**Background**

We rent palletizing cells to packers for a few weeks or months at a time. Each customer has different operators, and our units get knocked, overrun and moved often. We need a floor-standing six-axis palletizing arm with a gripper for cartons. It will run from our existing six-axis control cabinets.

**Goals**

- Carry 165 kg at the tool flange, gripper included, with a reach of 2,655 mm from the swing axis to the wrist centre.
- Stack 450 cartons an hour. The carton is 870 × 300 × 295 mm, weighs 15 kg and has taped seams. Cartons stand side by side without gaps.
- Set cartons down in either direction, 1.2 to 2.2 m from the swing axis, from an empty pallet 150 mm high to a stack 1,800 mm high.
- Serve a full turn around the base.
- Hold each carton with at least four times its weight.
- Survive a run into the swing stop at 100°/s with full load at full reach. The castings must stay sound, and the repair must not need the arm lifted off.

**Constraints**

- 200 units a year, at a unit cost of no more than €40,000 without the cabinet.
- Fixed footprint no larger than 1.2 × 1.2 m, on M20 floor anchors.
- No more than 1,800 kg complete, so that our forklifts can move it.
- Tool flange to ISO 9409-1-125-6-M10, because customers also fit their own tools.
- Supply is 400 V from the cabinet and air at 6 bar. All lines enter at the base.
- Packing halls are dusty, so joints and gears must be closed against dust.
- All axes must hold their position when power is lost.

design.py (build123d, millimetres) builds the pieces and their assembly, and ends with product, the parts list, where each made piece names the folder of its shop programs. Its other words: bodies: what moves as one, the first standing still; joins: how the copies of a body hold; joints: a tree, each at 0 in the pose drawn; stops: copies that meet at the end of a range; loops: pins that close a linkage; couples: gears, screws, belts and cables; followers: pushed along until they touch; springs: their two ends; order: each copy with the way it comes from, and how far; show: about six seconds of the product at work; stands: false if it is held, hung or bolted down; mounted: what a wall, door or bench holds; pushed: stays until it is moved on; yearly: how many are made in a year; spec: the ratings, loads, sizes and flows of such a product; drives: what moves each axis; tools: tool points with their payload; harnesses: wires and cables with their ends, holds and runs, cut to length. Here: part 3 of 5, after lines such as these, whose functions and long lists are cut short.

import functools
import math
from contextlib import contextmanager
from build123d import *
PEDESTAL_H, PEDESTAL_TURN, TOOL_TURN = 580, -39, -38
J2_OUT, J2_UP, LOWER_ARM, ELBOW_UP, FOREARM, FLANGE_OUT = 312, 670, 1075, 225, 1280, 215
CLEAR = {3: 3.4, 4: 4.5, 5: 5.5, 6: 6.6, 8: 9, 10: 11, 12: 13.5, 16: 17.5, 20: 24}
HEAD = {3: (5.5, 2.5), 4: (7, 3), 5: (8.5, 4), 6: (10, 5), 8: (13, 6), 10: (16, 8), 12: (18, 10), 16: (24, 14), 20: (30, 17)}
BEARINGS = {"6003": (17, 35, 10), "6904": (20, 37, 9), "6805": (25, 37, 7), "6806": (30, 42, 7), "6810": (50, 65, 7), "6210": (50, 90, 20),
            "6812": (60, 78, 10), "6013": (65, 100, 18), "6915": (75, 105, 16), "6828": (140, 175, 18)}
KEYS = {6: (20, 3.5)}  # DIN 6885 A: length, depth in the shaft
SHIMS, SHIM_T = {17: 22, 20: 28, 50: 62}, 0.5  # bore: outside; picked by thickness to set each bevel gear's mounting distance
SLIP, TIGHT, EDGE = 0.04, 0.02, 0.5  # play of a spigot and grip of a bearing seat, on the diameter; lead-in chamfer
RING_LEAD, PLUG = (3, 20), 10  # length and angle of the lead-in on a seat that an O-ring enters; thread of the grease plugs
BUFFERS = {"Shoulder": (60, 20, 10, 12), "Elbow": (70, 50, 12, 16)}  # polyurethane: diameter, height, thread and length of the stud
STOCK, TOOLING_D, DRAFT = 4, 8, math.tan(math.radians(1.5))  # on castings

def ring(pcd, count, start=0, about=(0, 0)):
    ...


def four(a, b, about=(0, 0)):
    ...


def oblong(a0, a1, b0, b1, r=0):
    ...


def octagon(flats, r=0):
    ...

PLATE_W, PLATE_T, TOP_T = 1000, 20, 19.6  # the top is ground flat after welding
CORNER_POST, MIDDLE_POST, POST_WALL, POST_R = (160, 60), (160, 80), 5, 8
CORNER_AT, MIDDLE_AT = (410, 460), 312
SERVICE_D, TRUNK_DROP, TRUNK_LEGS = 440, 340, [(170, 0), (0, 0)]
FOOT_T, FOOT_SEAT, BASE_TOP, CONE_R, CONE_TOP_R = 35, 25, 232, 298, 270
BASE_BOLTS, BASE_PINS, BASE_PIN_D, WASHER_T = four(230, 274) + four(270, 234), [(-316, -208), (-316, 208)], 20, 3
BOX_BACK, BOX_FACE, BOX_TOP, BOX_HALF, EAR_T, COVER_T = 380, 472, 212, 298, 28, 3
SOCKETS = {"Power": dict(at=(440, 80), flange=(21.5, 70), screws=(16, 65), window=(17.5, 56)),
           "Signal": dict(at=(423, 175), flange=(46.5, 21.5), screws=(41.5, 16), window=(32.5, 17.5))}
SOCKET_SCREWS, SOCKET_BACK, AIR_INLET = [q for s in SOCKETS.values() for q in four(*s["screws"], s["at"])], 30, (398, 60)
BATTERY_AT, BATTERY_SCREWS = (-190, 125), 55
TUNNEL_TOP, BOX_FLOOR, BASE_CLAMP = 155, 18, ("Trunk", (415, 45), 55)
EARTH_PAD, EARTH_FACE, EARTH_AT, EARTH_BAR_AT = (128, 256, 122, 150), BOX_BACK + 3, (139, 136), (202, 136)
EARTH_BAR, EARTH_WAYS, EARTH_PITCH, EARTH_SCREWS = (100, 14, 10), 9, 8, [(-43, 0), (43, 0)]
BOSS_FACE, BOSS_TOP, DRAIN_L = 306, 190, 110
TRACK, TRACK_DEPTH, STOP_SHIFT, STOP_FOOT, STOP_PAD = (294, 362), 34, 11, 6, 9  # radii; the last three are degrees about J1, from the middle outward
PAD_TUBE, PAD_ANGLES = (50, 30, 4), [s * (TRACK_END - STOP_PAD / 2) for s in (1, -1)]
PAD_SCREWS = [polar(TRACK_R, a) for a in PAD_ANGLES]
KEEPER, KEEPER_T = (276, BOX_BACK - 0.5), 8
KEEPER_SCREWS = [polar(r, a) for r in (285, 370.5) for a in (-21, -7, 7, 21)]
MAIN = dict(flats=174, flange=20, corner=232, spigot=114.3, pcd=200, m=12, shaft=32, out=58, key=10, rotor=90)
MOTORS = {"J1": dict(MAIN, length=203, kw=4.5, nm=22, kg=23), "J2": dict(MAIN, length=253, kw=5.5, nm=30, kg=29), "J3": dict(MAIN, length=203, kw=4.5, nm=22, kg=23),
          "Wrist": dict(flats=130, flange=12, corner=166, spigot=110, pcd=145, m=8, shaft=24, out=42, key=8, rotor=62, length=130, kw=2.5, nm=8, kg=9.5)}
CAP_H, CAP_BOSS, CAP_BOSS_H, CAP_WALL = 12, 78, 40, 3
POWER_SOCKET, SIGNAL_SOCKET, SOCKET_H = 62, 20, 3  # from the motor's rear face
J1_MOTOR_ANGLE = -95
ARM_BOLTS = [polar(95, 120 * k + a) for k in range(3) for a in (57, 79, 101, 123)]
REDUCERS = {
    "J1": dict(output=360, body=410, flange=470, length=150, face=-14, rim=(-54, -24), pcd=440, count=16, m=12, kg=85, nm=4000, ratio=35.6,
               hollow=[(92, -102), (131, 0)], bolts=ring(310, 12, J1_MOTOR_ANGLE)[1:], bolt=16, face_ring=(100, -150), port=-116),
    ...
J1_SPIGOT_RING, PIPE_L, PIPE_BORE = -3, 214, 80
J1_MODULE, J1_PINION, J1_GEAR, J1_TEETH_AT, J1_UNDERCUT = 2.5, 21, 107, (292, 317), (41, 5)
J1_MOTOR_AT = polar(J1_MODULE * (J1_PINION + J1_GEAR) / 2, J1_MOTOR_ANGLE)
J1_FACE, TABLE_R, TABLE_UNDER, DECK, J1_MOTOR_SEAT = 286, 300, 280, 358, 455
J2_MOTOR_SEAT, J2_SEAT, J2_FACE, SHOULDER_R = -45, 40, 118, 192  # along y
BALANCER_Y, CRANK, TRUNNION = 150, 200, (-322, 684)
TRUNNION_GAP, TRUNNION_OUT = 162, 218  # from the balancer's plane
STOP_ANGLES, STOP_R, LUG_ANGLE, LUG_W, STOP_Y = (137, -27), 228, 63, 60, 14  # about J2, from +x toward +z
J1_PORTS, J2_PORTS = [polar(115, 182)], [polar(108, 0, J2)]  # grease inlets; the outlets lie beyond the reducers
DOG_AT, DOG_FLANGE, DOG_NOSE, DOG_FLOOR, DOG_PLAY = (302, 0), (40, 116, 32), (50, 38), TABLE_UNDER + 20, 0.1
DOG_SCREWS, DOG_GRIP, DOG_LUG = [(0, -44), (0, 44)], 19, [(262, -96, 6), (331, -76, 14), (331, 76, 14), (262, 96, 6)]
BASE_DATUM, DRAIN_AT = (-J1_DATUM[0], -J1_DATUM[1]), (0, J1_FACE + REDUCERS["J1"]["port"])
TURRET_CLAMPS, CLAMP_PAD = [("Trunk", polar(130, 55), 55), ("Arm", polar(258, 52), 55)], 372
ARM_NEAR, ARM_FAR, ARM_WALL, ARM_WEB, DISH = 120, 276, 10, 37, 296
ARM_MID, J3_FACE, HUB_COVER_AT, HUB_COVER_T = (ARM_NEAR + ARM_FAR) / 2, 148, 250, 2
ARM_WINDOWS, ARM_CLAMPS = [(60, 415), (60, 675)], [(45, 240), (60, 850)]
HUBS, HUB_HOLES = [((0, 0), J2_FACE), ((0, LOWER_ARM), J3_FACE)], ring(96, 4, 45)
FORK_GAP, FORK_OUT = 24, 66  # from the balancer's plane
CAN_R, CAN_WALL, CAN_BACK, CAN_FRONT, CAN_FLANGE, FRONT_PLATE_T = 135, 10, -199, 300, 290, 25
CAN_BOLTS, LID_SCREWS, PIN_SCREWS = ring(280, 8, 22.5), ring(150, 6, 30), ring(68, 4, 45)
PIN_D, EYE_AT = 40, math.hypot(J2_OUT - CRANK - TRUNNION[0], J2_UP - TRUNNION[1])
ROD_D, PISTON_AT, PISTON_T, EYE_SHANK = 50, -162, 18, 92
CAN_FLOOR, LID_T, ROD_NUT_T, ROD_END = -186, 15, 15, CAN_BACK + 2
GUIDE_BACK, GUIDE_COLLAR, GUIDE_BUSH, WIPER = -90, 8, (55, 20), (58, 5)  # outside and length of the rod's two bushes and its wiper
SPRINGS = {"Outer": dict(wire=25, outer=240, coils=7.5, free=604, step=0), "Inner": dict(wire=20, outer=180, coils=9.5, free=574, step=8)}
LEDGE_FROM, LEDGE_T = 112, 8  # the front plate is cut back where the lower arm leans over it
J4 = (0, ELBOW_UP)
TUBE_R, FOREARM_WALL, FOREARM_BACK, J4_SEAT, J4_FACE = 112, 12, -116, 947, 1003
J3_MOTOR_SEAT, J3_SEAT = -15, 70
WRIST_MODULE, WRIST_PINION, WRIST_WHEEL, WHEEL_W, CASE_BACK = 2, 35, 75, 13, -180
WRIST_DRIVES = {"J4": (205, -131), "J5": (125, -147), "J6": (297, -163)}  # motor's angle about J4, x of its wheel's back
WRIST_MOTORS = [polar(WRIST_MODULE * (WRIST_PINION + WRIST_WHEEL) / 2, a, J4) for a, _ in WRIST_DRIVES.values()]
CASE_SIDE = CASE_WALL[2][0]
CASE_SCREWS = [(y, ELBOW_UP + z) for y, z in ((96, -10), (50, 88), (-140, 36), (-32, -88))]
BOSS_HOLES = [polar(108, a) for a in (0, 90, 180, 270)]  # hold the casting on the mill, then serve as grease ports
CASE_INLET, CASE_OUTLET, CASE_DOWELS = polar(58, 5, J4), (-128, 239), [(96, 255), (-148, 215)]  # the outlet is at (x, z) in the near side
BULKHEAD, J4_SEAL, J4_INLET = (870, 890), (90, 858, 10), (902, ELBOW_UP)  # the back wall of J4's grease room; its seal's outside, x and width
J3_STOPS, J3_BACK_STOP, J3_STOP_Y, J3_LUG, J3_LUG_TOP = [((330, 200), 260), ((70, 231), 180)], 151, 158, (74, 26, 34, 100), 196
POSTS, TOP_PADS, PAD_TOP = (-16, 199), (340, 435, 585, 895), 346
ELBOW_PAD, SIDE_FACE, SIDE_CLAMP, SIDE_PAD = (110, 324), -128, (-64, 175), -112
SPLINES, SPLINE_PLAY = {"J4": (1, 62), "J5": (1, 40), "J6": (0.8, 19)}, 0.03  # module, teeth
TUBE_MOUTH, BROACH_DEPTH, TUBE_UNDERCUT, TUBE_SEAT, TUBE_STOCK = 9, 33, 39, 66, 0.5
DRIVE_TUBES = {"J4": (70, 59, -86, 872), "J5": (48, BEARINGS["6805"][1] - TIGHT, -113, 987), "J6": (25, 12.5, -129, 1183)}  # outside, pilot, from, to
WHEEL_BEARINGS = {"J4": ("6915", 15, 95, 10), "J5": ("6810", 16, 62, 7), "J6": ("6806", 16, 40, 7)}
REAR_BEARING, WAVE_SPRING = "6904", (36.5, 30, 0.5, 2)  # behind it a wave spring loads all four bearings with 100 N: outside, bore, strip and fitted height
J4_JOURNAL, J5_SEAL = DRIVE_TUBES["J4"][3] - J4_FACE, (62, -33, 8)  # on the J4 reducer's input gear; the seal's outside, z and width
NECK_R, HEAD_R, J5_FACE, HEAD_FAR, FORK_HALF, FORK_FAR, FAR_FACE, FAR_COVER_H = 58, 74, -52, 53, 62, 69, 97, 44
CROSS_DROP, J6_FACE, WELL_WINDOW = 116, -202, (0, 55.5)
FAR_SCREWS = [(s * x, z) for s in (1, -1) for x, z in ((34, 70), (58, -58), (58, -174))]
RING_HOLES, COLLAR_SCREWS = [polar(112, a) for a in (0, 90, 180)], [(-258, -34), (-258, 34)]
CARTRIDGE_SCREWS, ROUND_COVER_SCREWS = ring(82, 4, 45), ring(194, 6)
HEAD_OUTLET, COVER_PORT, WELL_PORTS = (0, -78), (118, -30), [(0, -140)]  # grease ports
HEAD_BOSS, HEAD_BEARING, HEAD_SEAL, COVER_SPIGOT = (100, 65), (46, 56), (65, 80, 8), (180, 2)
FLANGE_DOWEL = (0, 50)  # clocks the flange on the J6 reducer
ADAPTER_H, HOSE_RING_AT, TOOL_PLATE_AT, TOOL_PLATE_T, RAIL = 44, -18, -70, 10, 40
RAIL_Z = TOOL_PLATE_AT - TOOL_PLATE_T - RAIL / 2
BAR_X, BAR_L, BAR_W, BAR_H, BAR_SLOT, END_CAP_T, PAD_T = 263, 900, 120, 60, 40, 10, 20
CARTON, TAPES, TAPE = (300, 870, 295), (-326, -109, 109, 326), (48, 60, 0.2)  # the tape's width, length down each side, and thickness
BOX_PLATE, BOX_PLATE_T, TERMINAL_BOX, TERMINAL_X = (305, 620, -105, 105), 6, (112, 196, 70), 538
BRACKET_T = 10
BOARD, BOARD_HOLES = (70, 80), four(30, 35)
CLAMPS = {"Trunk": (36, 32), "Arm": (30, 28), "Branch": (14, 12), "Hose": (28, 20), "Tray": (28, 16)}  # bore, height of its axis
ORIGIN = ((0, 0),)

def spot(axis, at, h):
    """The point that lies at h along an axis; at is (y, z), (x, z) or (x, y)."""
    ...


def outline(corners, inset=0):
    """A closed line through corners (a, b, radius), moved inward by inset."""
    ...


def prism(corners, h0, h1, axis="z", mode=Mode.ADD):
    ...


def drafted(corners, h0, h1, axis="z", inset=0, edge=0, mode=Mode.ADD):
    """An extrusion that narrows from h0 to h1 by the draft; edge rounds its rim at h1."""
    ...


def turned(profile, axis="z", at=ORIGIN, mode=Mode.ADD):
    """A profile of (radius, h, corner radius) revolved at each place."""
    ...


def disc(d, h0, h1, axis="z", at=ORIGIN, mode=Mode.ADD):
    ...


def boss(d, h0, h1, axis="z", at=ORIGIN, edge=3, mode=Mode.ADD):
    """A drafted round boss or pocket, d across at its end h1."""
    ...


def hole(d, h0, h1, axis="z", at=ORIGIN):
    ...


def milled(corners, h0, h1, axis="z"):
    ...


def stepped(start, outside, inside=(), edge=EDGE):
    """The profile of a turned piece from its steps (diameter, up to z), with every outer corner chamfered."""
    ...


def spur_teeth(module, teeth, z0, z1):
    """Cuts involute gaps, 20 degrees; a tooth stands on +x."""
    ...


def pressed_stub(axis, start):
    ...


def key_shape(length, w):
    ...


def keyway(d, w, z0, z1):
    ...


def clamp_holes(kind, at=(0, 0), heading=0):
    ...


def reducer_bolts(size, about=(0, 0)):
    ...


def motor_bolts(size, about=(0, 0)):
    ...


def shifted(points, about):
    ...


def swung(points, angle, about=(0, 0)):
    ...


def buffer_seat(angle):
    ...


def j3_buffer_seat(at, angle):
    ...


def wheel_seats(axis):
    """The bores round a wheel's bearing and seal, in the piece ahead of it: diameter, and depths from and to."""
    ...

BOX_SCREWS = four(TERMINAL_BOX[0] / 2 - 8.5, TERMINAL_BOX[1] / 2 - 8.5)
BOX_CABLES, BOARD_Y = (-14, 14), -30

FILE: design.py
def make_box_plate():
    with BuildPart() as p:
        prism(oblong(*BOX_PLATE, 3), 0, BOX_PLATE_T)
        hole(CLEAR[6], 0, BOX_PLATE_T, at=[(x, y) for x in TOP_PADS[:3] for y in (-22, 22)])
        hole(6, 0, BOX_PLATE_T, at=clamp_holes("Branch", PLATE_CLAMP))
        hole(4, 0, BOX_PLATE_T, at=shifted(BOX_SCREWS, (TERMINAL_X, 0)))
        hole(3, 0, BOX_PLATE_T, at=shifted(BOARD_HOLES, (TERMINAL_X, BOARD_Y)))
    return p.part


def make_terminal_box():
    w, d, h = TERMINAL_BOX
    with BuildPart() as p:
        rim = [(*q, 8) for q in four(w / 2, d / 2)]
        drafted(rim, 0, h, edge=3)
        drafted(rim, 0, h - 3, inset=3, edge=1, mode=Mode.SUBTRACT)
        boss(12, h - 2, 0, at=BOX_SCREWS, edge=0)
        drafted(rim, 0, h, edge=3, mode=Mode.INTERSECT)
        boss(8, h, 4, at=BOX_SCREWS, edge=0, mode=Mode.SUBTRACT)
        hole(CLEAR[4], 0, 4, at=BOX_SCREWS)
        add(box_notches(), mode=Mode.SUBTRACT)
    return p.part


def box_notches():
    """Cable ways in the far wall"""
    far = TERMINAL_BOX[1] / 2
    with BuildPart() as p:
        for x in BOX_CABLES:
            drafted(oblong(x - 6, x + 6, far - 5, far + 1), 0, 20)
    return p.part


def make_tool_board():
    with BuildPart() as p:
        prism(four(BOARD[0] / 2, BOARD[1] / 2), 0, 1.6)
        hole(3.2, 0, 1.6, at=BOARD_HOLES)
    return p.part


PLATE_CLAMP = (385, 84)
HOSE_CLAMPS, ELBOW_CLAMP, BRANCH_CLAMP = [((703, 118), 0), ((782, 118), 0), ((895, 148), 20)], ("Arm", (165, 215), 75), ("Trunk", (32, 134), 0)


def make_hose_tray():
    with BuildPart() as p:
        prism([(877, -36, 12), (913, -36, 12), (913, 184, 6), (870, 184, 6), (800, 152, 200), (685, 152, 4), (685, 84, 4), (877, 84, 40)], 0, BRACKET_T)
        hole(CLEAR[6], 0, BRACKET_T, at=[(TOP_PADS[3], y) for y in (-22, 22)])
        hole(6, 0, BRACKET_T, at=[q for place in HOSE_CLAMPS for q in clamp_holes("Tray", *place)])
    return p.part


def make_elbow_bracket():
    with BuildPart() as p:
        prism([(92, -36, 6), (128, -36, 6), (128, 40, 30), (198, 170, 30), (198, 236, 6), (130, 236, 6), (110, 168, 20), (16, 168, 6), (16, 100, 6), (92, 70, 20)], 0, BRACKET_T)
        hole(CLEAR[6], 0, BRACKET_T, at=[(ELBOW_PAD[0], y) for y in (-22, 22)])
        hole(6, 0, BRACKET_T, at=clamp_holes(*ELBOW_CLAMP) + clamp_holes(*BRANCH_CLAMP))
    return p.part


WRIST_CLAMPS = [(-208, -55), (-208, 70)]


def make_wrist_bracket():
    with BuildPart() as p:
        prism([(-274, -45, 5), (-240, -45, 5), (-240, -72, 5), (-176, -72, 5), (-176, 87, 5), (-240, 87, 5), (-240, 45, 5), (-274, 45, 5),
               (-274, 22, 3), (-244, 22, 8), (-244, -22, 8), (-274, -22, 3)], 0, BRACKET_T)
        hole(CLEAR[6], 0, BRACKET_T, at=COLLAR_SCREWS)
        hole(6, 0, BRACKET_T, at=[q for at in WRIST_CLAMPS for q in clamp_holes("Tray", at, 90)])
    return p.part


def cap_screws(size):
    return ring(MOTORS[size]["flats"] - 22, 2, 90)


def encoder_cap(size):
    with BuildPart() as p:
        drafted(octagon(MOTORS[size]["flats"], 5), 0, CAP_H, edge=2)
        boss(CAP_BOSS, CAP_H - 1, CAP_BOSS_H, edge=4)
        drafted(octagon(MOTORS[size]["flats"], 5), 0, CAP_H - CAP_WALL, inset=CAP_WALL, mode=Mode.SUBTRACT)
        boss(CAP_BOSS - 2 * CAP_WALL, 1, CAP_BOSS_H - CAP_WALL, edge=1, mode=Mode.SUBTRACT)
        boss(13, CAP_H - 1, 0, at=cap_screws(size), edge=0)
        boss(8, CAP_H, 4, at=cap_screws(size), edge=0, mode=Mode.SUBTRACT)
        hole(CLEAR[4], 0, 4, at=cap_screws(size))
    return p.part


def make_main_cap():
    return encoder_cap("J1")


def make_wrist_cap():
    return encoder_cap("Wrist")


# ================================================================ bought parts
@functools.cache
def make_screw(m, length):
    d, key = HEAD[m]
    with BuildPart() as p:
        turned([(0, -length), (m / 2 - 0.5, -length), (m / 2, 0.5 - length), (m / 2, 0), (d / 2, 0), (d / 2, 0.9 * m), (d / 2 - 0.1 * m, m), (0, m)])
        milled(ring(key / math.cos(math.pi / 6), 6), 0.45 * m, m)
    return p.part


def make_ring(d, bore, length):
    with BuildPart() as p:
        turned(oblong(bore / 2, d / 2, 0, length))
    return p.part


def make_dowel(d, length):
    with BuildPart() as p:
        turned(stepped(0, [(d, length)], edge=0.1 * d))
    return p.part


def make_shim(bore):
    return make_ring(SHIMS[bore], bore + 0.1, SHIM_T)


def make_seal(shaft, d, width):
    return make_ring(d + 0.3, shaft - (d - shaft) / 10, width)


def make_o_ring(outside, cord):
    with BuildPart() as p:
        Torus((outside - cord) / 2, cord / 2)
    return p.part

def o_ring_groove(bore, cord, z):
    """Squeezes the cord by a fifth against that bore."""
    turned(oblong(bore / 2 - 0.78 * cord, bore / 2 + 1, z - 0.7 * cord, z + 0.7 * cord), mode=Mode.SUBTRACT)


def make_bearing(name, part):
    bore, d, width = BEARINGS[name]
    race = bore + (d - bore) / 3
    track = [(race, 0.3 * width), (race + 2, 0.7 * width), (race, width)]
    with BuildPart() as p:
        if part == "inner":
            turned(stepped(0, track, [(bore, width)], 0.3))
        else:
            turned(stepped(0, [(d, width)], [(a + 0.1, z + play) for (a, z), play in zip(track, (-0.03, 0.03, 0))], 0.3))
    return p.part


def make_key(w):
    with BuildPart() as p:
        extrude(Plane((0, 0, 0), (0, 0, 1), (1, 0, 0)) * key_shape(KEYS[w][0], w), w)
    return p.part


def make_motor_stator(size):
    m = MOTORS[size]
    back = -m["length"]
    with BuildPart() as p:
        prism(four(m["flats"] / 2, m["flats"] / 2), 0, -m["flange"])
        disc(m["corner"], 0, back, mode=Mode.INTERSECT)
        prism(octagon(m["flats"], 4), -m["flange"], back)
        turned(stepped(-1, [(m["spigot"] - SLIP, 5)]))
        disc(24, 0, m["flats"] / 2 + SOCKET_H, "x", [(0, back + POWER_SOCKET)])
        disc(15, 0, m["flats"] / 2 + SOCKET_H, "x", [(0, back + SIGNAL_SOCKET)])
        bores = [(21, back + 4), (m["rotor"] + 20, back + 30), (21, back + 34), (47, back + 48), (m["rotor"] + 2, -24), (m["shaft"] + 36, -6), (m["shaft"] + 3.2, 5)]
        turned(stepped(back, bores, edge=0), mode=Mode.SUBTRACT)
        hole(CLEAR[m["m"]], 0, -m["flange"], at=motor_bolts(size))
        hole(4, back, back + 11, at=cap_screws(size))
    return p.part


def make_motor_rotor(size):
    m = MOTORS[size]
    back = -m["length"]
    with BuildPart() as p:
        turned(stepped(back - 20, [(10, back), (20, back + 48), (26, back + 52), (m["rotor"], -28), (m["shaft"] + 10, -24), (m["shaft"] + 3, 10), (m["shaft"], m["out"])]))
        extrude(Plane((0, 0, m["out"] / 2 + 4), (0, 0, 1), (1, 0, 0)) * key_shape(m["out"] - 18, m["key"]), m["shaft"] / 2 + 3)
        if size != "Wrist":
            hole(10, m["out"] - 22, m["out"])
    return p.part


def make_motor_brake(size):
    return make_ring(MOTORS[size]["rotor"] + 20, 20.2, 26)


def make_motor_bearing(size, end):
    shaft = MOTORS[size]["shaft"]
    return make_ring(shaft + 36, shaft + 3.06, 18) if end == "front" else make_ring(47, 20.06, 14)


def make_encoder():
    with BuildPart() as p:
        turned(stepped(0, [(62, 30)], [(10.1, 22)]))
    return p.part


def main_bearing(size):
    """Bore, outside, width and the two places of a reducer's angular-contact pair."""
    r = REDUCERS[size]
    width = round(r["length"] / 7)
    return r["output"] + 0.06, (r["output"] + r["body"]) / 2, width, ((6 if size == "J1" else 3) - r["length"], r["face"] - 6 - width)


def lip_seals(size):
    """The upright J1 reducer has a second seal, which is the floor of its grease bath."""
    r = REDUCERS[size]
    return [r["face"] - 5] + [1 - r["length"]] * (size == "J1")


def make_reducer_case(size):
    r = REDUCERS[size]
    _, outer, width, places = main_bearing(size)
    with BuildPart() as p:
        turned(stepped(-r["length"], [(r["body"] - SLIP, r["face"])], [(r["output"] + 0.4, r["face"])]))
        turned(stepped(r["rim"][0], [(r["flange"], r["rim"][1])], [(r["body"] - 8, r["rim"][1])]))
        for z in places:
            hole(outer, z, z + width)
        for z in lip_seals(size):
            hole(outer - 2, z, z + 4)
        if "port" in r:
            hole(PLUG, r["body"] / 2, r["output"] / 2 - 1, "y", [(0, r["port"])])
        if "o_ring" in r:
            o_ring_groove(r["body"], 3, r["o_ring"])
        hole(CLEAR[r["m"]], *r["rim"], at=reducer_bolts(size))
        if size == "J5":
            hole(4, -r["length"], 10 - r["length"], at=ROUND_COVER_SCREWS)
            hole(COVER_SPIGOT[0], -r["length"], COVER_SPIGOT[1] + EDGE - r["length"])
    return p.part


def make_reducer_bearing(size):
    bore, outer, width, _ = main_bearing(size)
    return make_ring(outer, bore, width)


def make_reducer_seal(size):
    return make_ring(main_bearing(size)[1] - 2, REDUCERS[size]["output"], 4)


def make_reducer_ring(size):
    return make_o_ring(REDUCERS[size]["body"], 3)


def make_reducer_output(size):
    r = REDUCERS[size]
    with BuildPart() as p:
        turned(stepped(-r["length"], [(r["output"] - SLIP, 0)], r["hollow"]))
        if "thread" in r:
            hole(r["bolt"], 0, -r["thread"], at=r["bolts"])
        else:
            hole(CLEAR[r["bolt"]], 0, -r["length"], at=r["bolts"])
        if size == "J1":
            hole(6, -r["length"], 13 - r["length"], at=ring(109, 4))
            o_ring_groove(r["output"], 2, J1_SPIGOT_RING)
        if size == "J5":
            turned(stepped(-1, [(90 - SLIP, 4)], [(60, 4)]))
        if size == "J6":
            hole(6, 0, -8, at=[(FLANGE_DOWEL[0], -FLANGE_DOWEL[1])])
            hole(PLUG, 0, -6)
        if "face_ring" in r:
            d, z = r["face_ring"]
            turned(oblong(d / 2 - 2.4, d / 2 + 0.4, z - 1.56, z + 1.56), mode=Mode.SUBTRACT)
    return p.part


def make_face_ring(size):
    return make_o_ring(REDUCERS[size]["face_ring"][0], 2)


def make_reducer_input(size):
    with BuildPart() as p:
        if size == "J1":
            turned(stepped(-101, [(130 - SLIP, 9)], [(100, 9)]))
            hole(6, 9, -4, at=ring(115, 6))
        elif size == "Arm":
            turned(stepped(-151, [(56, -57)], [(MAIN["shaft"], -105)]))
            keyway(MAIN["shaft"], MAIN["key"], -151, -105)
            hole(CLEAR[10], -105, -70)
            hole(18, -70, -57)
        elif size == "J4":
            bore, _, width = BEARINGS["6013"]
            steps = [(d, -z) for d, z in pressed_stub("J4", -J4_JOURNAL)][::-1]
            outside = [(d, z) for (d, _), (_, z) in zip(steps, steps[1:] + [(0, J4_JOURNAL)])]
            turned(stepped(steps[0][1], [*outside, (bore + TIGHT / 2, J4_JOURNAL + width), (72, -25)], [(52, J5_SEAL[1]), (J5_SEAL[0], -25)]))
            spur_teeth(*SPLINES["J4"], steps[1][1], steps[2][1])
        else:
            z0, z1 = (-50, 0) if size == "J5" else (-50, -7)
            turned(stepped(z0, [(40, z1)], [(20, z1)]))
            keyway(20, 6, z0, z1)
            if size == "J5":
                turned(stepped(-72.5, [(25, -54), (40, z0)]))
    return p.part


def make_bush():
    with BuildPart() as p:
        turned(stepped(-20, [(PIN_D + 8, 0), (PIN_D + 20, 1.7)], [(PIN_D + 0.04, 1.7)]))
    return p.part


def make_rod_nut():
    with BuildPart() as p:
        prism(ring(53, 6), 0, ROD_NUT_T)
        hole(30, 0, ROD_NUT_T)
    return p.part


def make_lock_nut():
    with BuildPart() as p:
        turned(stepped(0, [(61, 2), (70, 11)], [(50, 11)]))
        for angle in range(0, 360, 90):
            milled(swung(oblong(32.5, 36, -3, 3), angle), 0, 11)
    return p.part


def make_buffer(kind):
    d, h, m, stud = BUFFERS[kind]
    with BuildPart() as p:
        turned([(0, 0), (d / 2, 0), (d / 2, h, 4), (0, h)])
        disc(m, 0, -stud)
    return p.part


def make_wave_spring():
    """Three waves, whose crests press a tenth into bearing and seat."""
    d, bore, t, high = WAVE_SPRING
    swing, strip = (high - t) / 2 + 0.1, Plane.XZ * outline(oblong(bore / 2, d / 2, -t / 2, t / 2))
    slope = Solid.make_loft([Pos(0, 0, high / 2 + swing * math.cos(math.radians(3 * a))) * Rot(0, 0, a) * strip for a in range(0, 121, 10)])
    with BuildPart() as p:
        with PolarLocations(0, 3):
            add(slope)
    return p.part


def make_earth_bar():
    """The ferrules go in along y; the terminal screws are left out"""
    length, w, t = EARTH_BAR
    with BuildPart() as p:
        prism(four(length / 2, w / 2), 0, t)
        hole(CLEAR[6], 0, t, at=EARTH_SCREWS)
        hole(5, -w / 2, w / 2, "y", [(EARTH_PITCH * (k - EARTH_WAYS // 2), t / 2) for k in range(EARTH_WAYS)])
    return p.part


def make_rod_cap():
    with BuildPart() as p:
        turned([(9.7, -12), (14, -12), (14, 4, 3), (0, 4), (0, 0), (9.7, 0)])
    return p.part


def clamp_top(kind):
    return 5 * math.ceil((CLAMPS[kind][1] + CLAMPS[kind][0] / 2 + 4) / 5)


def clamp_seat(kind):
    """Height of the screw heads' seats, and the length of thread below the clamp."""
    return (clamp_top(kind) - 11, BOX_PLATE_T) if kind == "Branch" else (clamp_top(kind) - 10, 10)


def make_clamp(kind):
    """A plastic cable clamp; the bundle runs along x."""
    bore, high = CLAMPS[kind]
    half, top = bore / 2 + 14, clamp_top(kind)
    with BuildPart() as p:
        prism([(-half, 0), (half, 0), (half, top, 8), (-half, top, 8)], -12, 12, "x")
        hole(bore, -12, 12, "x", [(0, high)])
        hole(CLEAR[6], 0, top, at=clamp_holes(kind))
        hole(11, clamp_seat(kind)[0], top, at=clamp_holes(kind))
    return p.part


def make_panel_socket(name):
    """A bulkhead housing with its crimp insert; the locking levers are left out"""
    s = SOCKETS[name]
    w, h = s["window"]
    with BuildPart() as p:
        prism([(*q, 4) for q in four(*s["flange"])], 0, 4)
        prism([(*q, 4) for q in four(w + 3.5, h + 3.5)], 4, 28)
        milled([(*q, 2) for q in four(w, h)], 12, 28)
        prism([(*q, 2) for q in four(w - 1.5, h - 1.5)], -SOCKET_BACK, 24)
        hole(CLEAR[4], 0, 4, at=four(*s["screws"]))
    return p.part


def make_drain_tube():
    """Leads the J1 reducer's grease outlet through the wall of the base."""
    with BuildPart() as p:
        turned(stepped(-10, [(PLUG, 0), (14, DRAIN_L)]))
        prism(ring(19.6, 6), DRAIN_L - 12, DRAIN_L)
        hole(6, -10, DRAIN_L)
        hole(PLUG, DRAIN_L - 11, DRAIN_L)
    return p.part


def make_air_inlet():
    with BuildPart() as p:
        turned(stepped(-42, [(13, -16), (16, 24)], [(6, 24)]))
        prism(ring(25, 6), 0, 8)
        hole(6, 0, 8)
    return p.part


def make_battery_case():
    with BuildPart() as p:
        prism([(*q, 4) for q in four(38, BATTERY_SCREWS + 9)], 0, 4)
        prism([(*q, 6) for q in four(38, 42)], 4, 76)
        hole(CLEAR[6], 0, 4, at=ring(2 * BATTERY_SCREWS, 2, 90))
    return p.part


def make_stud_part(thread, length, *steps):
    """A screwed-in fitting: breather, gauge or locking knob."""
    with BuildPart() as p:
        turned(stepped(-length, [(thread, 0), *steps], edge=0.8))
    return p.part


def make_grease_plug():
    with BuildPart() as p:
        turned(stepped(-8, [(PLUG, 0)]))
        milled(ring(5 / math.cos(math.pi / 6), 6), -4, 0)
    return p.part


def make_grommet():
    """Sits in a notch of the terminal box; the cable runs along y."""
    with BuildPart() as p:
        prism(oblong(-6, 6, 0, 20), -2, 2, "y")
        for s in (1, -1):
            prism(oblong(-8, 8, 0, 22), s * 2, s * 5, "y")
        hole(5.6, -5, 5, "y", [(0, 12)])
    return p.part


def make_blanking_plug():
    with BuildPart() as p:
        turned([(0, -8), (21, -8), (23, -COVER_T), (22, -COVER_T), (22, 0), (29, 0), (28, 5), (0, 5)])
    return p.part


def make_slot_nut():
    with BuildPart() as p:
        prism([(-3.9, -1), (3.9, -1), (3.9, -4), (8, -4), (8, -7), (4.5, -11), (-4.5, -11), (-8, -7), (-8, -4), (-3.9, -4)], -10, 10, "x")
        hole(8, -11, 0)
    return p.part


def cap_pegs(r):
    return [Solid.make_cylinder(r, 5, Plane((22, y, 22), z_dir=(-1, 0, -1))) for y in (-17, 17)]


def make_angle_bracket():
    with BuildPart() as p:
        prism([(0, 0), (39, 0), (39, 5), (5, 39), (0, 39)], -19, 19, "y")
        milled([(5, 5), (45, 5), (5, 45)], -15, 15, "y")
        hole(CLEAR[8], 0, 5, at=[(20, 0)])
        hole(CLEAR[8], 0, 5, "x", [(0, 20)])
        add(cap_pegs(1.2), mode=Mode.SUBTRACT)
    return p.part


def make_bracket_cap():
    with BuildPart() as p:
        prism([(39, 5), (40, 6.5), (6.5, 40), (5, 39)], -19, 19, "y")
        add(cap_pegs(1.25))
    return p.part


def make_rail_cap():
    with BuildPart() as p:
        prism([(*q, 4) for q in four(RAIL / 2, RAIL / 2)], 0, 4)
        disc(6.9, -10, 0)  # the peg has ribs that bite
    return p.part


def make_ejector():
    """With its valves and vacuum switch; it screws into an end cap from inside, and z points out."""
    with BuildPart() as p:
        turned(stepped(-160, [(19.8, -150), (36, 0), (30, 42)], [(12, -60)]))
        o_ring_groove(20, 1.5, -156)
        hole(8, -20, 20, "x", [(0, -80)])
        hole(5, -61, 33)
        hole(4, -15, 0, "x", [(0, 30)])
    return p.part


def make_silencer():
    with BuildPart() as p:
        prism([(*q, 6) for q in four(30, 18)], 0, 48)
        chamfer(p.faces().sort_by(Axis.Z)[-1].edges(), 3)
        disc(30, -END_CAP_T + 1, 0)
        hole(20, -END_CAP_T, 40)
        hole(14, -20, 0, "y", [(0, 25)])
    return p.part


def make_carton():
    with BuildPart() as p:
        prism(four(CARTON[0] / 2, CARTON[1] / 2), 0, -CARTON[2])
    return p.part


def make_carton_tape():
    (w, down, t), half = TAPE, CARTON[0] / 2
    with BuildPart() as p:
        prism(oblong(-half - t, half + t, -down, t), -w / 2, w / 2, "y")
        milled(oblong(-half, half, -down, 0), -w / 2, w / 2, "y")
    return p.part


# ================================================================ assembly, step by step
FLOOR = Rot(0, 0, PEDESTAL_TURN)
TURRET = Pos(0, 0, PEDESTAL_H)
BASE = TURRET * FLOOR
SHOULDER = TURRET * Pos(J2_OUT, 0, J2_UP)
ELBOW = SHOULDER * Pos(0, 0, LOWER_ARM)
WRIST = ELBOW * Pos(FOREARM, 0, ELBOW_UP)
TOOL = WRIST * Pos(0, 0, -FLANGE_OUT) * Rot(0, 0, TOOL_TURN)
BAR = TOOL * Pos(BAR_X, 0, RAIL_Z - RAIL / 2 - BAR_H)
CAN = TURRET * Plane(spot("y", TRUNNION, BALANCER_Y), (0, 1, 0), (J2_OUT - CRANK - TRUNNION[0], 0, J2_UP - TRUNNION[1])).location
TRUNK_BRACKET = BASE * Pos(0, -CLAMPS["Trunk"][1] - BRACKET_T, -TRUNK_DROP) * Rot(-90, 0, 0)
TERMINALS = ELBOW * Pos(TERMINAL_X, 0, PAD_TOP + BOX_PLATE_T)
WAYS = {"+x": (1, 0, 0), "-x": (-1, 0, 0), "+y": (0, 1, 0), "-y": (0, -1, 0), "+z": (0, 0, 1), "-z": (0, 0, -1)}
# Screws in turning parts and the rod eye are set with thread locker; the flanges of motors, gear case, cartridges and wrist covers with sealant. Neither is drawn
PLACES, BODIES, JOINS, STEPS = {}, {"ground": []}, [], [[]]


def point(frame, *p):
    return [round(v, 3) for v in (frame * Pos(*p)).position]


def heading(frame, way):
    return [round(v, 6) for v in (frame * Pos(*WAYS.get(way, way))).position - frame.position]


def facing(frame, way, h=0, at=(0, 0), x=None, spin=0):
    """A place at h along an axis of the frame, with its own z pointing that way."""
    across = WAYS[x or ("+y" if way[1] == "x" else "+x")]
    return frame * Plane(spot(way[1], at, h), across, WAYS[way]).location * Rot(0, 0, spin)


def put(name, body, places, way=None, travel=60, join=None):
    """Adds copies as a step of the order, coming from that way; without a way they go in with the step before."""
    places, there = places if isinstance(places, list) else [places], PLACES.setdefault(name, [])
    names = [f"{name}-{len(there) + k + 1}" for k in range(len(places))]
    there.extend(places)
    if body:
        BODIES.setdefault(body, []).extend(names)
    if way or not STEPS[-1]:
        STEPS[-1].append({"put": [], **({"from": heading(places[0], way), "travel": travel} if way else {})})
    STEPS[-1][-1]["put"].extend(names)
    JOINS.extend([n, *join] for n in names if join)
    return names[0]


@contextmanager
def group(name, frame, way, travel):
    STEPS.append([])
    yield
    steps = STEPS.pop()
    STEPS[-1].extend([{"group": name, "steps": steps}, {"put": ["@" + name], "from": heading(frame, way), "travel": travel}])


def bolt(m, length, body, frame, way, h, spots):
    return put(f"Screw M{m}x{length}", body, [facing(frame, way, h, at) for at in spots], "+z", length)


def tucked(name, lift, body, frame, way, h, spots, aside, radial=True):
    """Screws and washers under an overhang: each is brought in from the side."""
    for at in spots:
        put(name, body, facing(frame, way, h, at), "+z")
        moves = (Vector(WAYS[way]) * (lift + 2), spot(way[1], at if radial else (0, at[1]), 0).normalized() * aside)
        STEPS[-1][-1] = {"put": STEPS[-1][-1]["put"], "path": [heading(frame, tuple(move)) for move in moves]}


def lowered(step, *aside):
    """The pieces of that step come down through the pedestal's top plate, those moves away from their place."""
    del step["from"], step["travel"]
    step["path"] = [heading(BASE, move) for move in (*aside, (0, 0, TRUNK_DROP + 60))]


def plugs(body, frame, way, h, spots):
    """Each gear chamber is filled on its motor's side until grease comes out beyond its last gears."""
    put("Grease plug", body, [facing(frame, way, h, at) for at in spots], "+z", 10)


def bearing(name, place, way, shaft, housing, travel=60):
    """shaft, housing: (body, the copy that this ring is pressed to); a ring without one slides into its H7 seat and is shut in."""
    return (put(f"Bearing {name} inner", shaft[0], place, way, travel, shaft[1:] and (shaft[1], "press")),
            put(f"Bearing {name} outer", housing[0], place, join=housing[1:] and (housing[1], "press")))


def key(w, body, shaft, place, d, z):
    put(f"Key {w}x{w}", body, place * Pos(d / 2 - KEYS[w][1], 0, z), "+x", 10, (shaft, "press"))


def shim(bore, body, place, z):
    put(f"Shim {bore}", body, place * Pos(0, 0, z - SHIM_T), "+z", 140)


def clamp(kind, body, place):
    head, grip = clamp_seat(kind)
    name = put(f"{kind} clamp", body, place, "+z", 20)
    bolt(6, head + grip, body, place, "+z", head, clamp_holes(kind))
    return {"by": name, "at": point(place, 0, 0, CLAMPS[kind][1]), "along": heading(place, "+x")}


def motor(axis, body, place, rotor=None):
    size = axis if axis in MOTORS else "Wrist"
    back = place * Pos(0, 0, -MOTORS[size]["length"])
    SERVOS[axis] = put(f"{size} motor stator", body, place), back, size
    shaft = put(f"{size} motor rotor", f"{axis} rotor", rotor or place)
    put(f"{size} motor front bearing", body, place * Pos(0, 0, -24))
    put(f"{size} motor rear bearing", body, back * Pos(0, 0, 34))
    put(f"{size} motor brake", body, back * Pos(0, 0, 4))
    put(f"{size} motor encoder", body, facing(back, "-z"))
    put({"J3": "J3 encoder cap", "Wrist": "Wrist encoder cap"}.get(size, "Encoder cap"), body, facing(back, "-z"), "+z")
    bolt(4, 12, body, back, "-z", -4, cap_screws(size))
    return shaft


def reducer(size, place, case, output, driven=None, turn=0):
    put(f"{size} reducer case", case, place, "+z" if STEPS[-1] else None, 130)
    put(f"{size} reducer bearing", case, [place * Pos(0, 0, z) for z in main_bearing(size)[3]])
    put(f"{size} reducer seal", case, [place * Pos(0, 0, z) for z in lip_seals(size)])
    put(f"{size} reducer output", output, place)
    if "o_ring" in REDUCERS[size]:
        put(f"{size} reducer ring", case, place * Pos(0, 0, REDUCERS[size]["o_ring"]))
    if "face_ring" in REDUCERS[size]:
        z = REDUCERS[size]["face_ring"][1]
        put(f"{size} face ring", output, place * Pos(0, 0, z + (0.56 if z else -0.56)))
    return driven and put(f"{size} reducer input", driven, place * Rot(0, 0, turn))


SERVOS, HOLDS = {}, {}


def build_pedestal():
    floor = put("Floor plate", "ground", FLOOR)
    posts = [put("Corner post", "ground", FLOOR * Pos(x, y, PLATE_T) * Rot(0, 0, 180 * (y < 0)), "+z", join=(floor, "weld")) for x, y in four(*CORNER_AT)]
    posts += [put("Middle post", "ground", FLOOR * Rot(0, 0, a) * Pos(0, MIDDLE_AT, PLATE_T), "+z", join=(floor, "weld")) for a in (0, 180, 90, 270)]
    top = put("Top plate", "ground", BASE * Pos(0, 0, -TOP_T), "+z")
    JOINS.extend([top, name, "weld"] for name in posts)  # MAG fillet welds throughout
    feet = [((x, y), "-x" if x > 0 else "+x") for x, y in four(CORNER_AT[0] - CORNER_POST[0] / 2, CORNER_AT[1] + 14)]
    feet += [((0, s * (MIDDLE_AT + MIDDLE_POST[1] / 2)), way) for s, way in ((1, "+y"), (-1, "-y"))]
    for name, (at, out) in zip(posts, feet):
        for plate, way, z in ((floor, "+z", PLATE_T), (top, "-z", PEDESTAL_H - TOP_T)):
            JOINS.append([put("Gusset", "ground", facing(FLOOR, way, z, at, out) * Rot(90, 0, 0), (1, 1, 0), 40, (name, "weld")), plate, "weld"])
    put("Trunk bracket", "ground", TRUNK_BRACKET, "-x", join=(posts[-1], "weld"))
    lowered(STEPS[-1][-1], (-120, 0, 0))
    for name, at in zip(("down leg", "up leg"), TRUNK_LEGS):
        HOLDS[name] = clamp("Trunk", "ground", facing(TRUNK_BRACKET, "+z", BRACKET_T, at, spin=90))
        for step in STEPS[-1][-2:]:
            lowered(step, (0, 75, 0), (-60, 0, 0))


def build_j1():
    face = BASE * Pos(0, 0, J1_FACE)
    put("Base dowel", "ground", [facing(BASE, "+z", -TOP_T, at) for at in BASE_PINS], "+z", 30, ("Top plate-1", "press"))
    with group("J1 unit", BASE, "+z", 100):
        put("Base", "ground", BASE)
        sleeve = reducer("J1", face, "ground", "turret", "J1 gear", J1_MOTOR_ANGLE - PEDESTAL_TURN + J1_GEAR_PHASE)
        PLACES["J1 reducer output"] = [TURRET * Pos(0, 0, J1_FACE)]
        put("J1 spigot ring", "turret", face * Pos(0, 0, J1_SPIGOT_RING))
        bolt(12, 50, "ground", face, "+z", REDUCERS["J1"]["rim"][1], reducer_bolts("J1"))
        drain = facing(BASE, "+y", REDUCERS["J1"]["body"] / 2, DRAIN_AT)
        put("Drain tube", "ground", drain, "+z", DRAIN_L + 20)
        plugs("ground", drain, "+z", DRAIN_L, ORIGIN)
        put("Stop pad", "ground", [facing(BASE, "+z", BOX_TOP - TRACK_DEPTH, spin=angle) for angle in PAD_ANGLES], "+z", 50)
        put("Screw M8x16", "ground", [facing(BASE, "+z", BOX_TOP - TRACK_DEPTH + PAD_TUBE[2], at) for at in PAD_SCREWS], "+z", 50)
        put("Stop block", "stop block", facing(BASE, "+z", BOX_TOP, spin=STOP_SHIFT), "+z", 50)
        put("Stop keeper", "ground", facing(BASE, "+z", BOX_TOP), "+z")
        bolt(8, 25, "ground", BASE, "+z", BOX_TOP + KEEPER_T, KEEPER_SCREWS)
        place = TURRET * Rot(0, 0, J1_MOTOR_ANGLE + J1_GEAR_PHASE)
        gear = put("Centre gear", "J1 gear", place, "+z")
        bolt(6, 20, "J1 gear", place, "+z", J1_TEETH_AT[0] + 13, ring(115, 6))
        bearing("6828", TURRET * Pos(0, 0, J1_TEETH_AT[1] + 3), "+z", ("J1 gear", gear), ("turret",))
        with group("turret", TURRET, "+z", 100):
            put("Turret", "turret", TURRET)
            put("Pipe seal", "turret", TURRET * Pos(0, 0, 340), "-z", 70, ("Turret-1", "press"))
            put("Stop dog", "turret", facing(TURRET, "-z", DOG_FLOOR, DOG_AT), "+z", 30)
            bolt(12, 40, "turret", TURRET, "-z", DOG_FLOOR - DOG_GRIP, shifted(DOG_SCREWS, DOG_AT))
        under = J1_FACE - REDUCERS["J1"]["length"]
        bolt(16, 180, "turret", TURRET, "-z", under, REDUCERS["J1"]["bolts"])
        with group("cable pipe", TURRET, "-z", 370):
            pipe = put("Cable pipe", "turret", TURRET * Pos(0, 0, under))
            for way, z in (("-z", under - 6), ("+z", under + PIPE_L)):
                put("Pipe bush", "turret", facing(TURRET, way, z), "+z", 20, (pipe, "press"))
        bolt(6, 16, "turret", TURRET, "-z", under - 6, ring(109, 4))
    tucked("Base washer", FOOT_T - FOOT_SEAT, "ground", BASE, "+z", FOOT_SEAT, BASE_BOLTS, 400, radial=False)
    tucked("Screw M20x50", 50 + FOOT_T - FOOT_SEAT - WASHER_T, "ground", BASE, "+z", FOOT_SEAT + WASHER_T, BASE_BOLTS, 400)
    HOLDS["base"] = clamp("Trunk", "ground", facing(BASE, "+z", BOX_FLOOR, BASE_CLAMP[1], spin=BASE_CLAMP[2]))
    for name, s in SOCKETS.items():
        put(f"{name} socket", "ground", facing(BASE, "+y", BOX_HALF, s["at"]), "+z")
    bolt(4, 12, "ground", BASE, "+y", BOX_HALF + 4, SOCKET_SCREWS)
    put("Air inlet", "ground", facing(BASE, "+y", BOX_HALF, AIR_INLET), "+z")
    put("Battery case", "ground", facing(BASE, "+x", BOX_BACK, BATTERY_AT), "+z", 100)
    bolt(6, 16, "ground", BASE, "+x", BOX_BACK + 4, ring(2 * BATTERY_SCREWS, 2, 90, BATTERY_AT))
    put("Earth bar", "ground", facing(BASE, "+x", EARTH_FACE, EARTH_BAR_AT), "+z", 20)
    bolt(6, 20, "ground", BASE, "+x", EARTH_FACE + EARTH_BAR[2], shifted(EARTH_SCREWS, EARTH_BAR_AT))
    put("Earth screw", "ground", facing(BASE, "+x", EARTH_FACE + 1, EARTH_AT), "+z", 20)
    plugs("turret", TURRET, "+z", DECK, J1_PORTS)
    plugs("turret", TURRET, "-y", J2_MOTOR_SEAT, J2_PORTS)
    for k, (kind, at, turn) in enumerate(TURRET_CLAMPS):
        HOLDS[f"turret{k + 1}"] = clamp(kind, "turret", facing(TURRET, "+z", CLAMP_PAD, at, spin=turn))
    place = facing(TURRET, "-z", J1_MOTOR_SEAT, J1_MOTOR_AT, "+y")
    with group("J1 drive", TURRET, "+z", 200):
        motor("J1", "turret", place)
        put("J1 pinion", "J1 rotor", place, "+z")
        bolt(10, 100, "J1 rotor", place, "+z", 140, ORIGIN)
    bolt(12, 40, "turret", place, "-z", -MAIN["flange"], motor_bolts("J1"))


J1_GEAR_PHASE = (-90 - J1_MOTOR_ANGLE) * -J1_PINION / J1_GEAR + 180 / J1_GEAR


def arm_joint(axis, frame, face, case, sockets):
    """Reducer and motor of J2 or J3, on the casting that carries both."""
    output = facing(frame, "+y", face, x="-x")
    reducer("Arm", output, case, "lower arm")
    bolt(12, 50, case, output, "+z", REDUCERS["Arm"]["rim"][1], reducer_bolts("Arm"))
    place = facing(frame, "+y", face - J2_FACE + J2_MOTOR_SEAT, x=sockets)
    with group(f"{axis} drive", frame, "-y", 140):
        motor(axis, case, place)
        put("Arm reducer input", f"{axis} rotor", facing(frame, "+y", face, x=sockets), "+z")
        bolt(10, 50, f"{axis} rotor", place, "+z", MAIN["out"] + 35, ORIGIN)  # draws the keyed input gear onto the shaft
    bolt(12, 40, case, place, "-z", -MAIN["flange"], motor_bolts(axis))


def close_hub(at, face):
    bolt(16, 60, "lower arm", SHOULDER, "+y", face + ARM_WEB, shifted(ARM_BOLTS, at))
    plugs("lower arm", SHOULDER, "+y", face + ARM_WEB + STOCK, shifted(HUB_HOLES, at))
    put("Hub cover", "lower arm", facing(SHOULDER, "+y", HUB_COVER_AT, at), "+z")
    bolt(6, 12, "lower arm", SHOULDER, "+y", HUB_COVER_AT + HUB_COVER_T, ring(30, 2, 0, at))


def build_j2():
    for angle in STOP_ANGLES:
        put("Stop buffer", "turret", TURRET * buffer_seat(angle).location, "+z", 20)
    arm_joint("J2", SHOULDER, J2_FACE, "turret", "-z")
    put("Lower arm", "lower arm", SHOULDER, "+y", 60)
    close_hub(*HUBS[0])
    for k, at in enumerate(ARM_CLAMPS):
        HOLDS[f"arm{k + 1}"] = clamp("Arm", "lower arm", facing(SHOULDER, "+y", ARM_FAR + 10, at, "+z"))


def build_balancer():
    front = CAN_FRONT + FRONT_PLATE_T
    eye = CAN * Plane((0, 0, EYE_AT), (0, 0, 1), (1, 0, 0)).location
    with group("balancer", CAN, "-z", 560):
        can = put("Balancer can", "balancer", CAN)
        for way, s in (("+x", 1), ("-x", -1)):
            put("Flanged bush", "balancer", facing(CAN, way, s * (TRUNNION_GAP - 2)), "+z", 30, (can, "press"))
        put("Can lid", "balancer", facing(CAN, "-z", CAN_BACK), "+z")
        bolt(8, 20, "balancer", CAN, "-z", CAN_BACK - LID_T + 8, LID_SCREWS)
        with group("piston", CAN, "+z", 540):
            put("Balancer rod", "balancer rod", CAN)
            put("Piston", "balancer rod", CAN * Pos(0, 0, PISTON_AT), "-z", 70)
            put("Rod nut", "balancer rod", facing(CAN, "-z", PISTON_AT - PISTON_T), "+z", 40)
        for name, s in SPRINGS.items():  # their ends are ground, and the inner one is wound left-hand
            put(f"{name} spring", "balancer", CAN * Pos(0, 0, PISTON_AT + s["step"]), "+z", 580)
        put("Spring seat", "balancer", facing(CAN, "-z", CAN_FRONT), "-z", 150)
        with group("front plate", CAN, "+z", 180):
            plate = put("Front plate", "balancer", CAN * Pos(0, 0, CAN_FRONT))
            guide = put("Rod guide", "balancer", CAN * Pos(0, 0, CAN_FRONT), "-z", 40, (plate, "press"))
            put("Guide bush", "balancer", CAN * Pos(0, 0, CAN_FRONT + GUIDE_BACK), "-z", 30, (guide, "press"))
            put("Guide bush", "balancer", CAN * Pos(0, 0, CAN_FRONT - GUIDE_COLLAR - GUIDE_BUSH[1]), "+z", 60, (guide, "press"))
            put("Rod wiper", "balancer", CAN * Pos(0, 0, front - WIPER[1]), "+z", 10, (guide, "press"))
        bolt(12, 45, "balancer", CAN, "+z", front, [at for at in CAN_BOLTS if at[1] < LEDGE_FROM])  # closed under a press
        bolt(12, 25, "balancer", CAN, "+z", CAN_FRONT + LEDGE_T, [at for at in CAN_BOLTS if at[1] > LEDGE_FROM])
        head = put("Rod eye", "balancer rod", eye, "+x")
        for way, s in (("+z", 1), ("-z", -1)):
            put("Flanged bush", "balancer rod", facing(eye, way, s * (FORK_GAP - 2)), "+z", 30, (head, "press"))
    for name, body, place in (("Trunnion pin", "turret", facing(TURRET, "+y", BALANCER_Y + TRUNNION_OUT, TRUNNION)),
                              ("Trunnion pin", "turret", facing(TURRET, "-y", BALANCER_Y - TRUNNION_OUT, TRUNNION)),
                              ("Crank pin", "lower arm", facing(SHOULDER, "+y", BALANCER_Y + FORK_OUT, (-CRANK, 0)))):
        put(name, body, facing(place, "-z"), "-z", 130)
        bolt(6, 16, body, place, "+z", 4, PIN_SCREWS)
    put("Breather", "balancer", facing(CAN, "-z", CAN_BACK - LID_T), "+z", 20)  # once the jacking screw is out


def build_j3():
    with group("forearm", ELBOW, "-y", 60):
        put("Forearm", "forearm", ELBOW)
        plugs("forearm", ELBOW, "-y", J3_MOTOR_SEAT - STOCK, BOSS_HOLES)
        plugs("forearm", ELBOW, "+y", TUBE_R, [J4_INLET])
        for stop in J3_STOPS:
            put("Elbow buffer", "forearm", ELBOW * j3_buffer_seat(*stop).location, "+z", 20)
        arm_joint("J3", ELBOW, J3_FACE, "forearm", "-x")
    close_hub(*HUBS[1])

def build_wrist_drives():
    """Each tube is pressed onto its wheel on the bench, up to the journal, and goes in from behind through its seal."""
    line, face, housing, wheel = facing(ELBOW, "+x", 0, J4), facing(ELBOW, "+x", J4_FACE, J4), "forearm", "Forearm-1"
    for axis, (_, x) in WRIST_DRIVES.items():
        body, place, (size, z, _, width) = f"{axis} shaft", line * Pos(0, 0, x), WHEEL_BEARINGS[axis]
        put(f"{axis} wheel seal", housing, place * Pos(0, 0, z + wheel_seats(axis)[1][2] - width), "-z", 40, (wheel, "press"))
        with group(f"{axis} shaft", ELBOW, "-x", 1360):
            wheel = put(f"{axis} wheel", body, place)
            bearing(size, place * Pos(0, 0, z), "+z", (body, wheel), (housing,), 100)
            tube = put(f"{axis} tube", body, line, "+z", 70, (wheel, "press"))
        housing = body
        if axis == "J4":  # the input gear stays on its tube, so that the wrist draws off as one
            put("J4 tube seal", "forearm", line * Pos(0, 0, J4_SEAL[1]), "+z", 100, ("Forearm-1", "press"))
            with group("J4 input", ELBOW, "+x", 140):
                gear = put("J4 reducer input", body, face, join=(tube, "press"))
                bearing("6013", face * Pos(0, 0, J4_JOURNAL), "-z", (body, gear), ("forearm",), 90)
        if axis == "J5":
            put("J5 tube seal", "J4 shaft", face * Pos(0, 0, J5_SEAL[1]), "+z", 30, (gear, "press"))
            bearing("6805", line * Pos(0, 0, DRIVE_TUBES[axis][3] - TUBE_SEAT), "+z", ("J6 shaft",), (body, tube), 80)
    bearing(REAR_BEARING, place * Pos(0, 0, -12), "-z", (body, wheel), ("forearm",))
    put("Dowel", "forearm", [facing(ELBOW, "-x", FOREARM_BACK + 12, at) for at in CASE_DOWELS], "+z", 20, ("Forearm-1", "press"))
    with group("gear case", ELBOW, "-x", 80):
        put("Gear case", "forearm", ELBOW)
        put("Wave spring", "forearm", place * Pos(0, 0, -12 - WAVE_SPRING[3]), "+z", 70)  # grease holds it in its seat meanwhile
    bolt(10, 60, "forearm", ELBOW, "-x", CASE_BACK + 20, CASE_SCREWS)
    plugs("forearm", ELBOW, "-x", CASE_BACK, [CASE_INLET])
    plugs("forearm", ELBOW, "-y", CASE_SIDE, [CASE_OUTLET])
    for (axis, (angle, _)), at, sockets in zip(WRIST_DRIVES.items(), WRIST_MOTORS, ("-z", "+y", "+z")):
        place = facing(ELBOW, "+x", CASE_BACK, at, sockets)
        rotor = facing(ELBOW, "+x", CASE_BACK, at, spin=angle * (1 + WRIST_WHEEL / WRIST_PINION) + 180 + 180 / WRIST_PINION)
        with group(f"{axis} drive", ELBOW, "-x", 80):
            put(f"{axis} pinion", f"{axis} rotor", rotor, "+z", 60, (motor(axis, "forearm", place, rotor), "press"))
        bolt(8, 25, "forearm", place, "-z", -MOTORS["Wrist"]["flange"], motor_bolts("Wrist"))


def build_wrist():
    place = facing(WRIST, "-x")
    with group("wrist body", WRIST, "+x", 260):
        put("Wrist body", "wrist", WRIST)
        plugs("wrist", WRIST, "+x", HEAD_R - 1, ORIGIN)
        bearing("6812", facing(WRIST, "+y", HEAD_BEARING[0]), "+z", ("hand", "Cartridge-1"), ("wrist",))
        put("Head seal", "wrist", facing(WRIST, "+y", HEAD_BOSS[1] - HEAD_SEAL[2]), "+z", 20, ("Wrist body-1", "press"))
        with group("bevel cartridge", place, "+z", 260):
            pinion = put("J5 bevel pinion", "J5 bevel", place)
            shim(50, "J5 bevel", place, 200)
            bearing("6210", place * Pos(0, 0, 200), "+z", ("J5 bevel", pinion), ("wrist",), 140)
            put("Pinion inner spacer", "J5 bevel", place * Pos(0, 0, 220), "+z", 120)
            put("Pinion outer spacer", "wrist", place * Pos(0, 0, 220), "+z", 120)
            bearing("6210", place * Pos(0, 0, 257), "+z", ("J5 bevel", pinion), ("wrist",), 80)
            put("Lock nut", "J5 bevel", place * Pos(0, 0, 277), "+z")
            with group("J6 pinion", place, "-z", 110):
                shaft = put("J6 bevel shaft", "J6 bevel", place)
                shim(17, "J6 bevel", place, 38)
                bearing("6003", place * Pos(0, 0, 38), "+z", ("J6 bevel", shaft), ("J5 bevel", pinion), 100)
                put("Shaft inner spacer", "J6 bevel", place * Pos(0, 0, 48), "+z", 90)
                put("Shaft outer spacer", "J5 bevel", place * Pos(0, 0, 48), "+z", 90)
                bearing("6003", place * Pos(0, 0, 76), "+z", ("J6 bevel", shaft), ("J5 bevel", pinion))
        face = facing(ELBOW, "+x", J4_FACE, J4)
        with group("J4 reducer", WRIST, "-x", 80):
            reducer("J4", face, "forearm", "wrist")
        bolt(10, 110, "wrist", face, "-z", -REDUCERS["J4"]["length"], REDUCERS["J4"]["bolts"])
    tucked("Screw M8x30", 30, "forearm", face, "+z", REDUCERS["J4"]["rim"][1], reducer_bolts("J4"), 60)
    plugs("forearm", face, "+y", REDUCERS["J4"]["body"] / 2, [(0, REDUCERS["J4"]["port"])])
    put("Swing housing", "hand", WRIST, "-z", 220)
    place, apex = facing(WRIST, "+y", J5_FACE), facing(WRIST, "-y", x="-x")
    with group("J5 reducer", WRIST, "-y", 90):
        sleeve = reducer("J5", place, "hand", "wrist", "J5 input", 180)
        with group("J5 bevel wheel", apex, "-z", 60):
            wheel = put("J5 bevel wheel", "J5 input", apex, join=(sleeve, "press"))
            shim(20, "J5 input", apex, 52)
            key(6, "J5 input", wheel, apex, 20, 74)
    back = -REDUCERS["J5"]["length"]
    bolt(8, 30, "hand", place, "-z", back, reducer_bolts("J5"))
    bolt(10, 75, "wrist", place, "-z", back, REDUCERS["J5"]["bolts"])
    put("J5 reducer end bearing", "hand", facing(place, "-z", back - 11), "+z", 20)
    put("Round cover", "hand", facing(place, "-z", back), "+z")
    bolt(4, 16, "hand", place, "-z", back - 9, ROUND_COVER_SCREWS)
    plugs("hand", facing(place, "-z", back), "+z", 17, [HEAD_OUTLET])
    for body, at, x in (("upper cross shaft", (0, 0), "+x"), ("lower cross shaft", (0, -CROSS_DROP), "+z")):
        place = facing(WRIST, "+y", 0, at, x)
        with group(body, place, "+z", 100):
            shaft = put("J6 bevel shaft", body, place)
            shim(17, body, place, 38)
            _, outer = bearing("6003", place * Pos(0, 0, 38), "+z", (body, shaft), ("hand",), 100)
            put("Shaft inner spacer", body, place * Pos(0, 0, 48), "+z", 90)
            cartridge = put("Cartridge", "hand", place, "+z", 100, (outer, "press"))
            bearing("6003", place * Pos(0, 0, 76), "+z", (body, shaft), ("hand", cartridge))
        bolt(6, 16, "hand", place, "+z", FAR_FACE + 7, CARTRIDGE_SCREWS)
        put("Cross gear", body.replace("upper cross shaft", "upper cross gear"), place, "+z")
        put("End washer", body, place * Pos(0, 0, 127), "+z", 10)
        bolt(6, 12, body, place, "+z", 130, ORIGIN)
    put("Gear cover", "hand", WRIST, "+y")
    bolt(6, 45, "hand", WRIST, "+y", FAR_FACE + 35, FAR_SCREWS)
    for way, s in (("+x", 1), ("-x", -1)):
        plugs("hand", WRIST, way, s * 70, [COVER_PORT])
    plugs("hand", WRIST, "-y", -95, WELL_PORTS)
    place, apex = facing(WRIST, "-z", J6_FACE), facing(WRIST, "-z", -CROSS_DROP, x="+y")
    with group("J6 reducer", WRIST, "-z", 70):
        sleeve = reducer("J6", place, "hand", "tool", "J6 input", -90)
        with group("J6 bevel wheel", apex, "-z", 60):
            wheel = put("J6 bevel wheel", "J6 input", apex, join=(sleeve, "press"))
            shim(20, "J6 input", apex, 36)
            key(6, "J6 input", wheel, apex, 20, 56)
    bolt(6, 25, "hand", place, "+z", REDUCERS["J6"]["rim"][1], reducer_bolts("J6"))
    PLACES["J6 reducer output"] = [place * Rot(0, 0, -TOOL_TURN)]
    plugs("tool", place, "+z", 0, ORIGIN)
    put("Flange dowel", "tool", facing(TOOL, "-z", FLANGE_OUT + J6_FACE + 8, FLANGE_DOWEL), "+z", 20, ("J6 reducer output-1", "press"))
    put("Tool flange", "tool", TOOL, "-z")
    bolt(8, 16, "tool", TOOL, "-z", 8.5, REDUCERS["J6"]["bolts"])
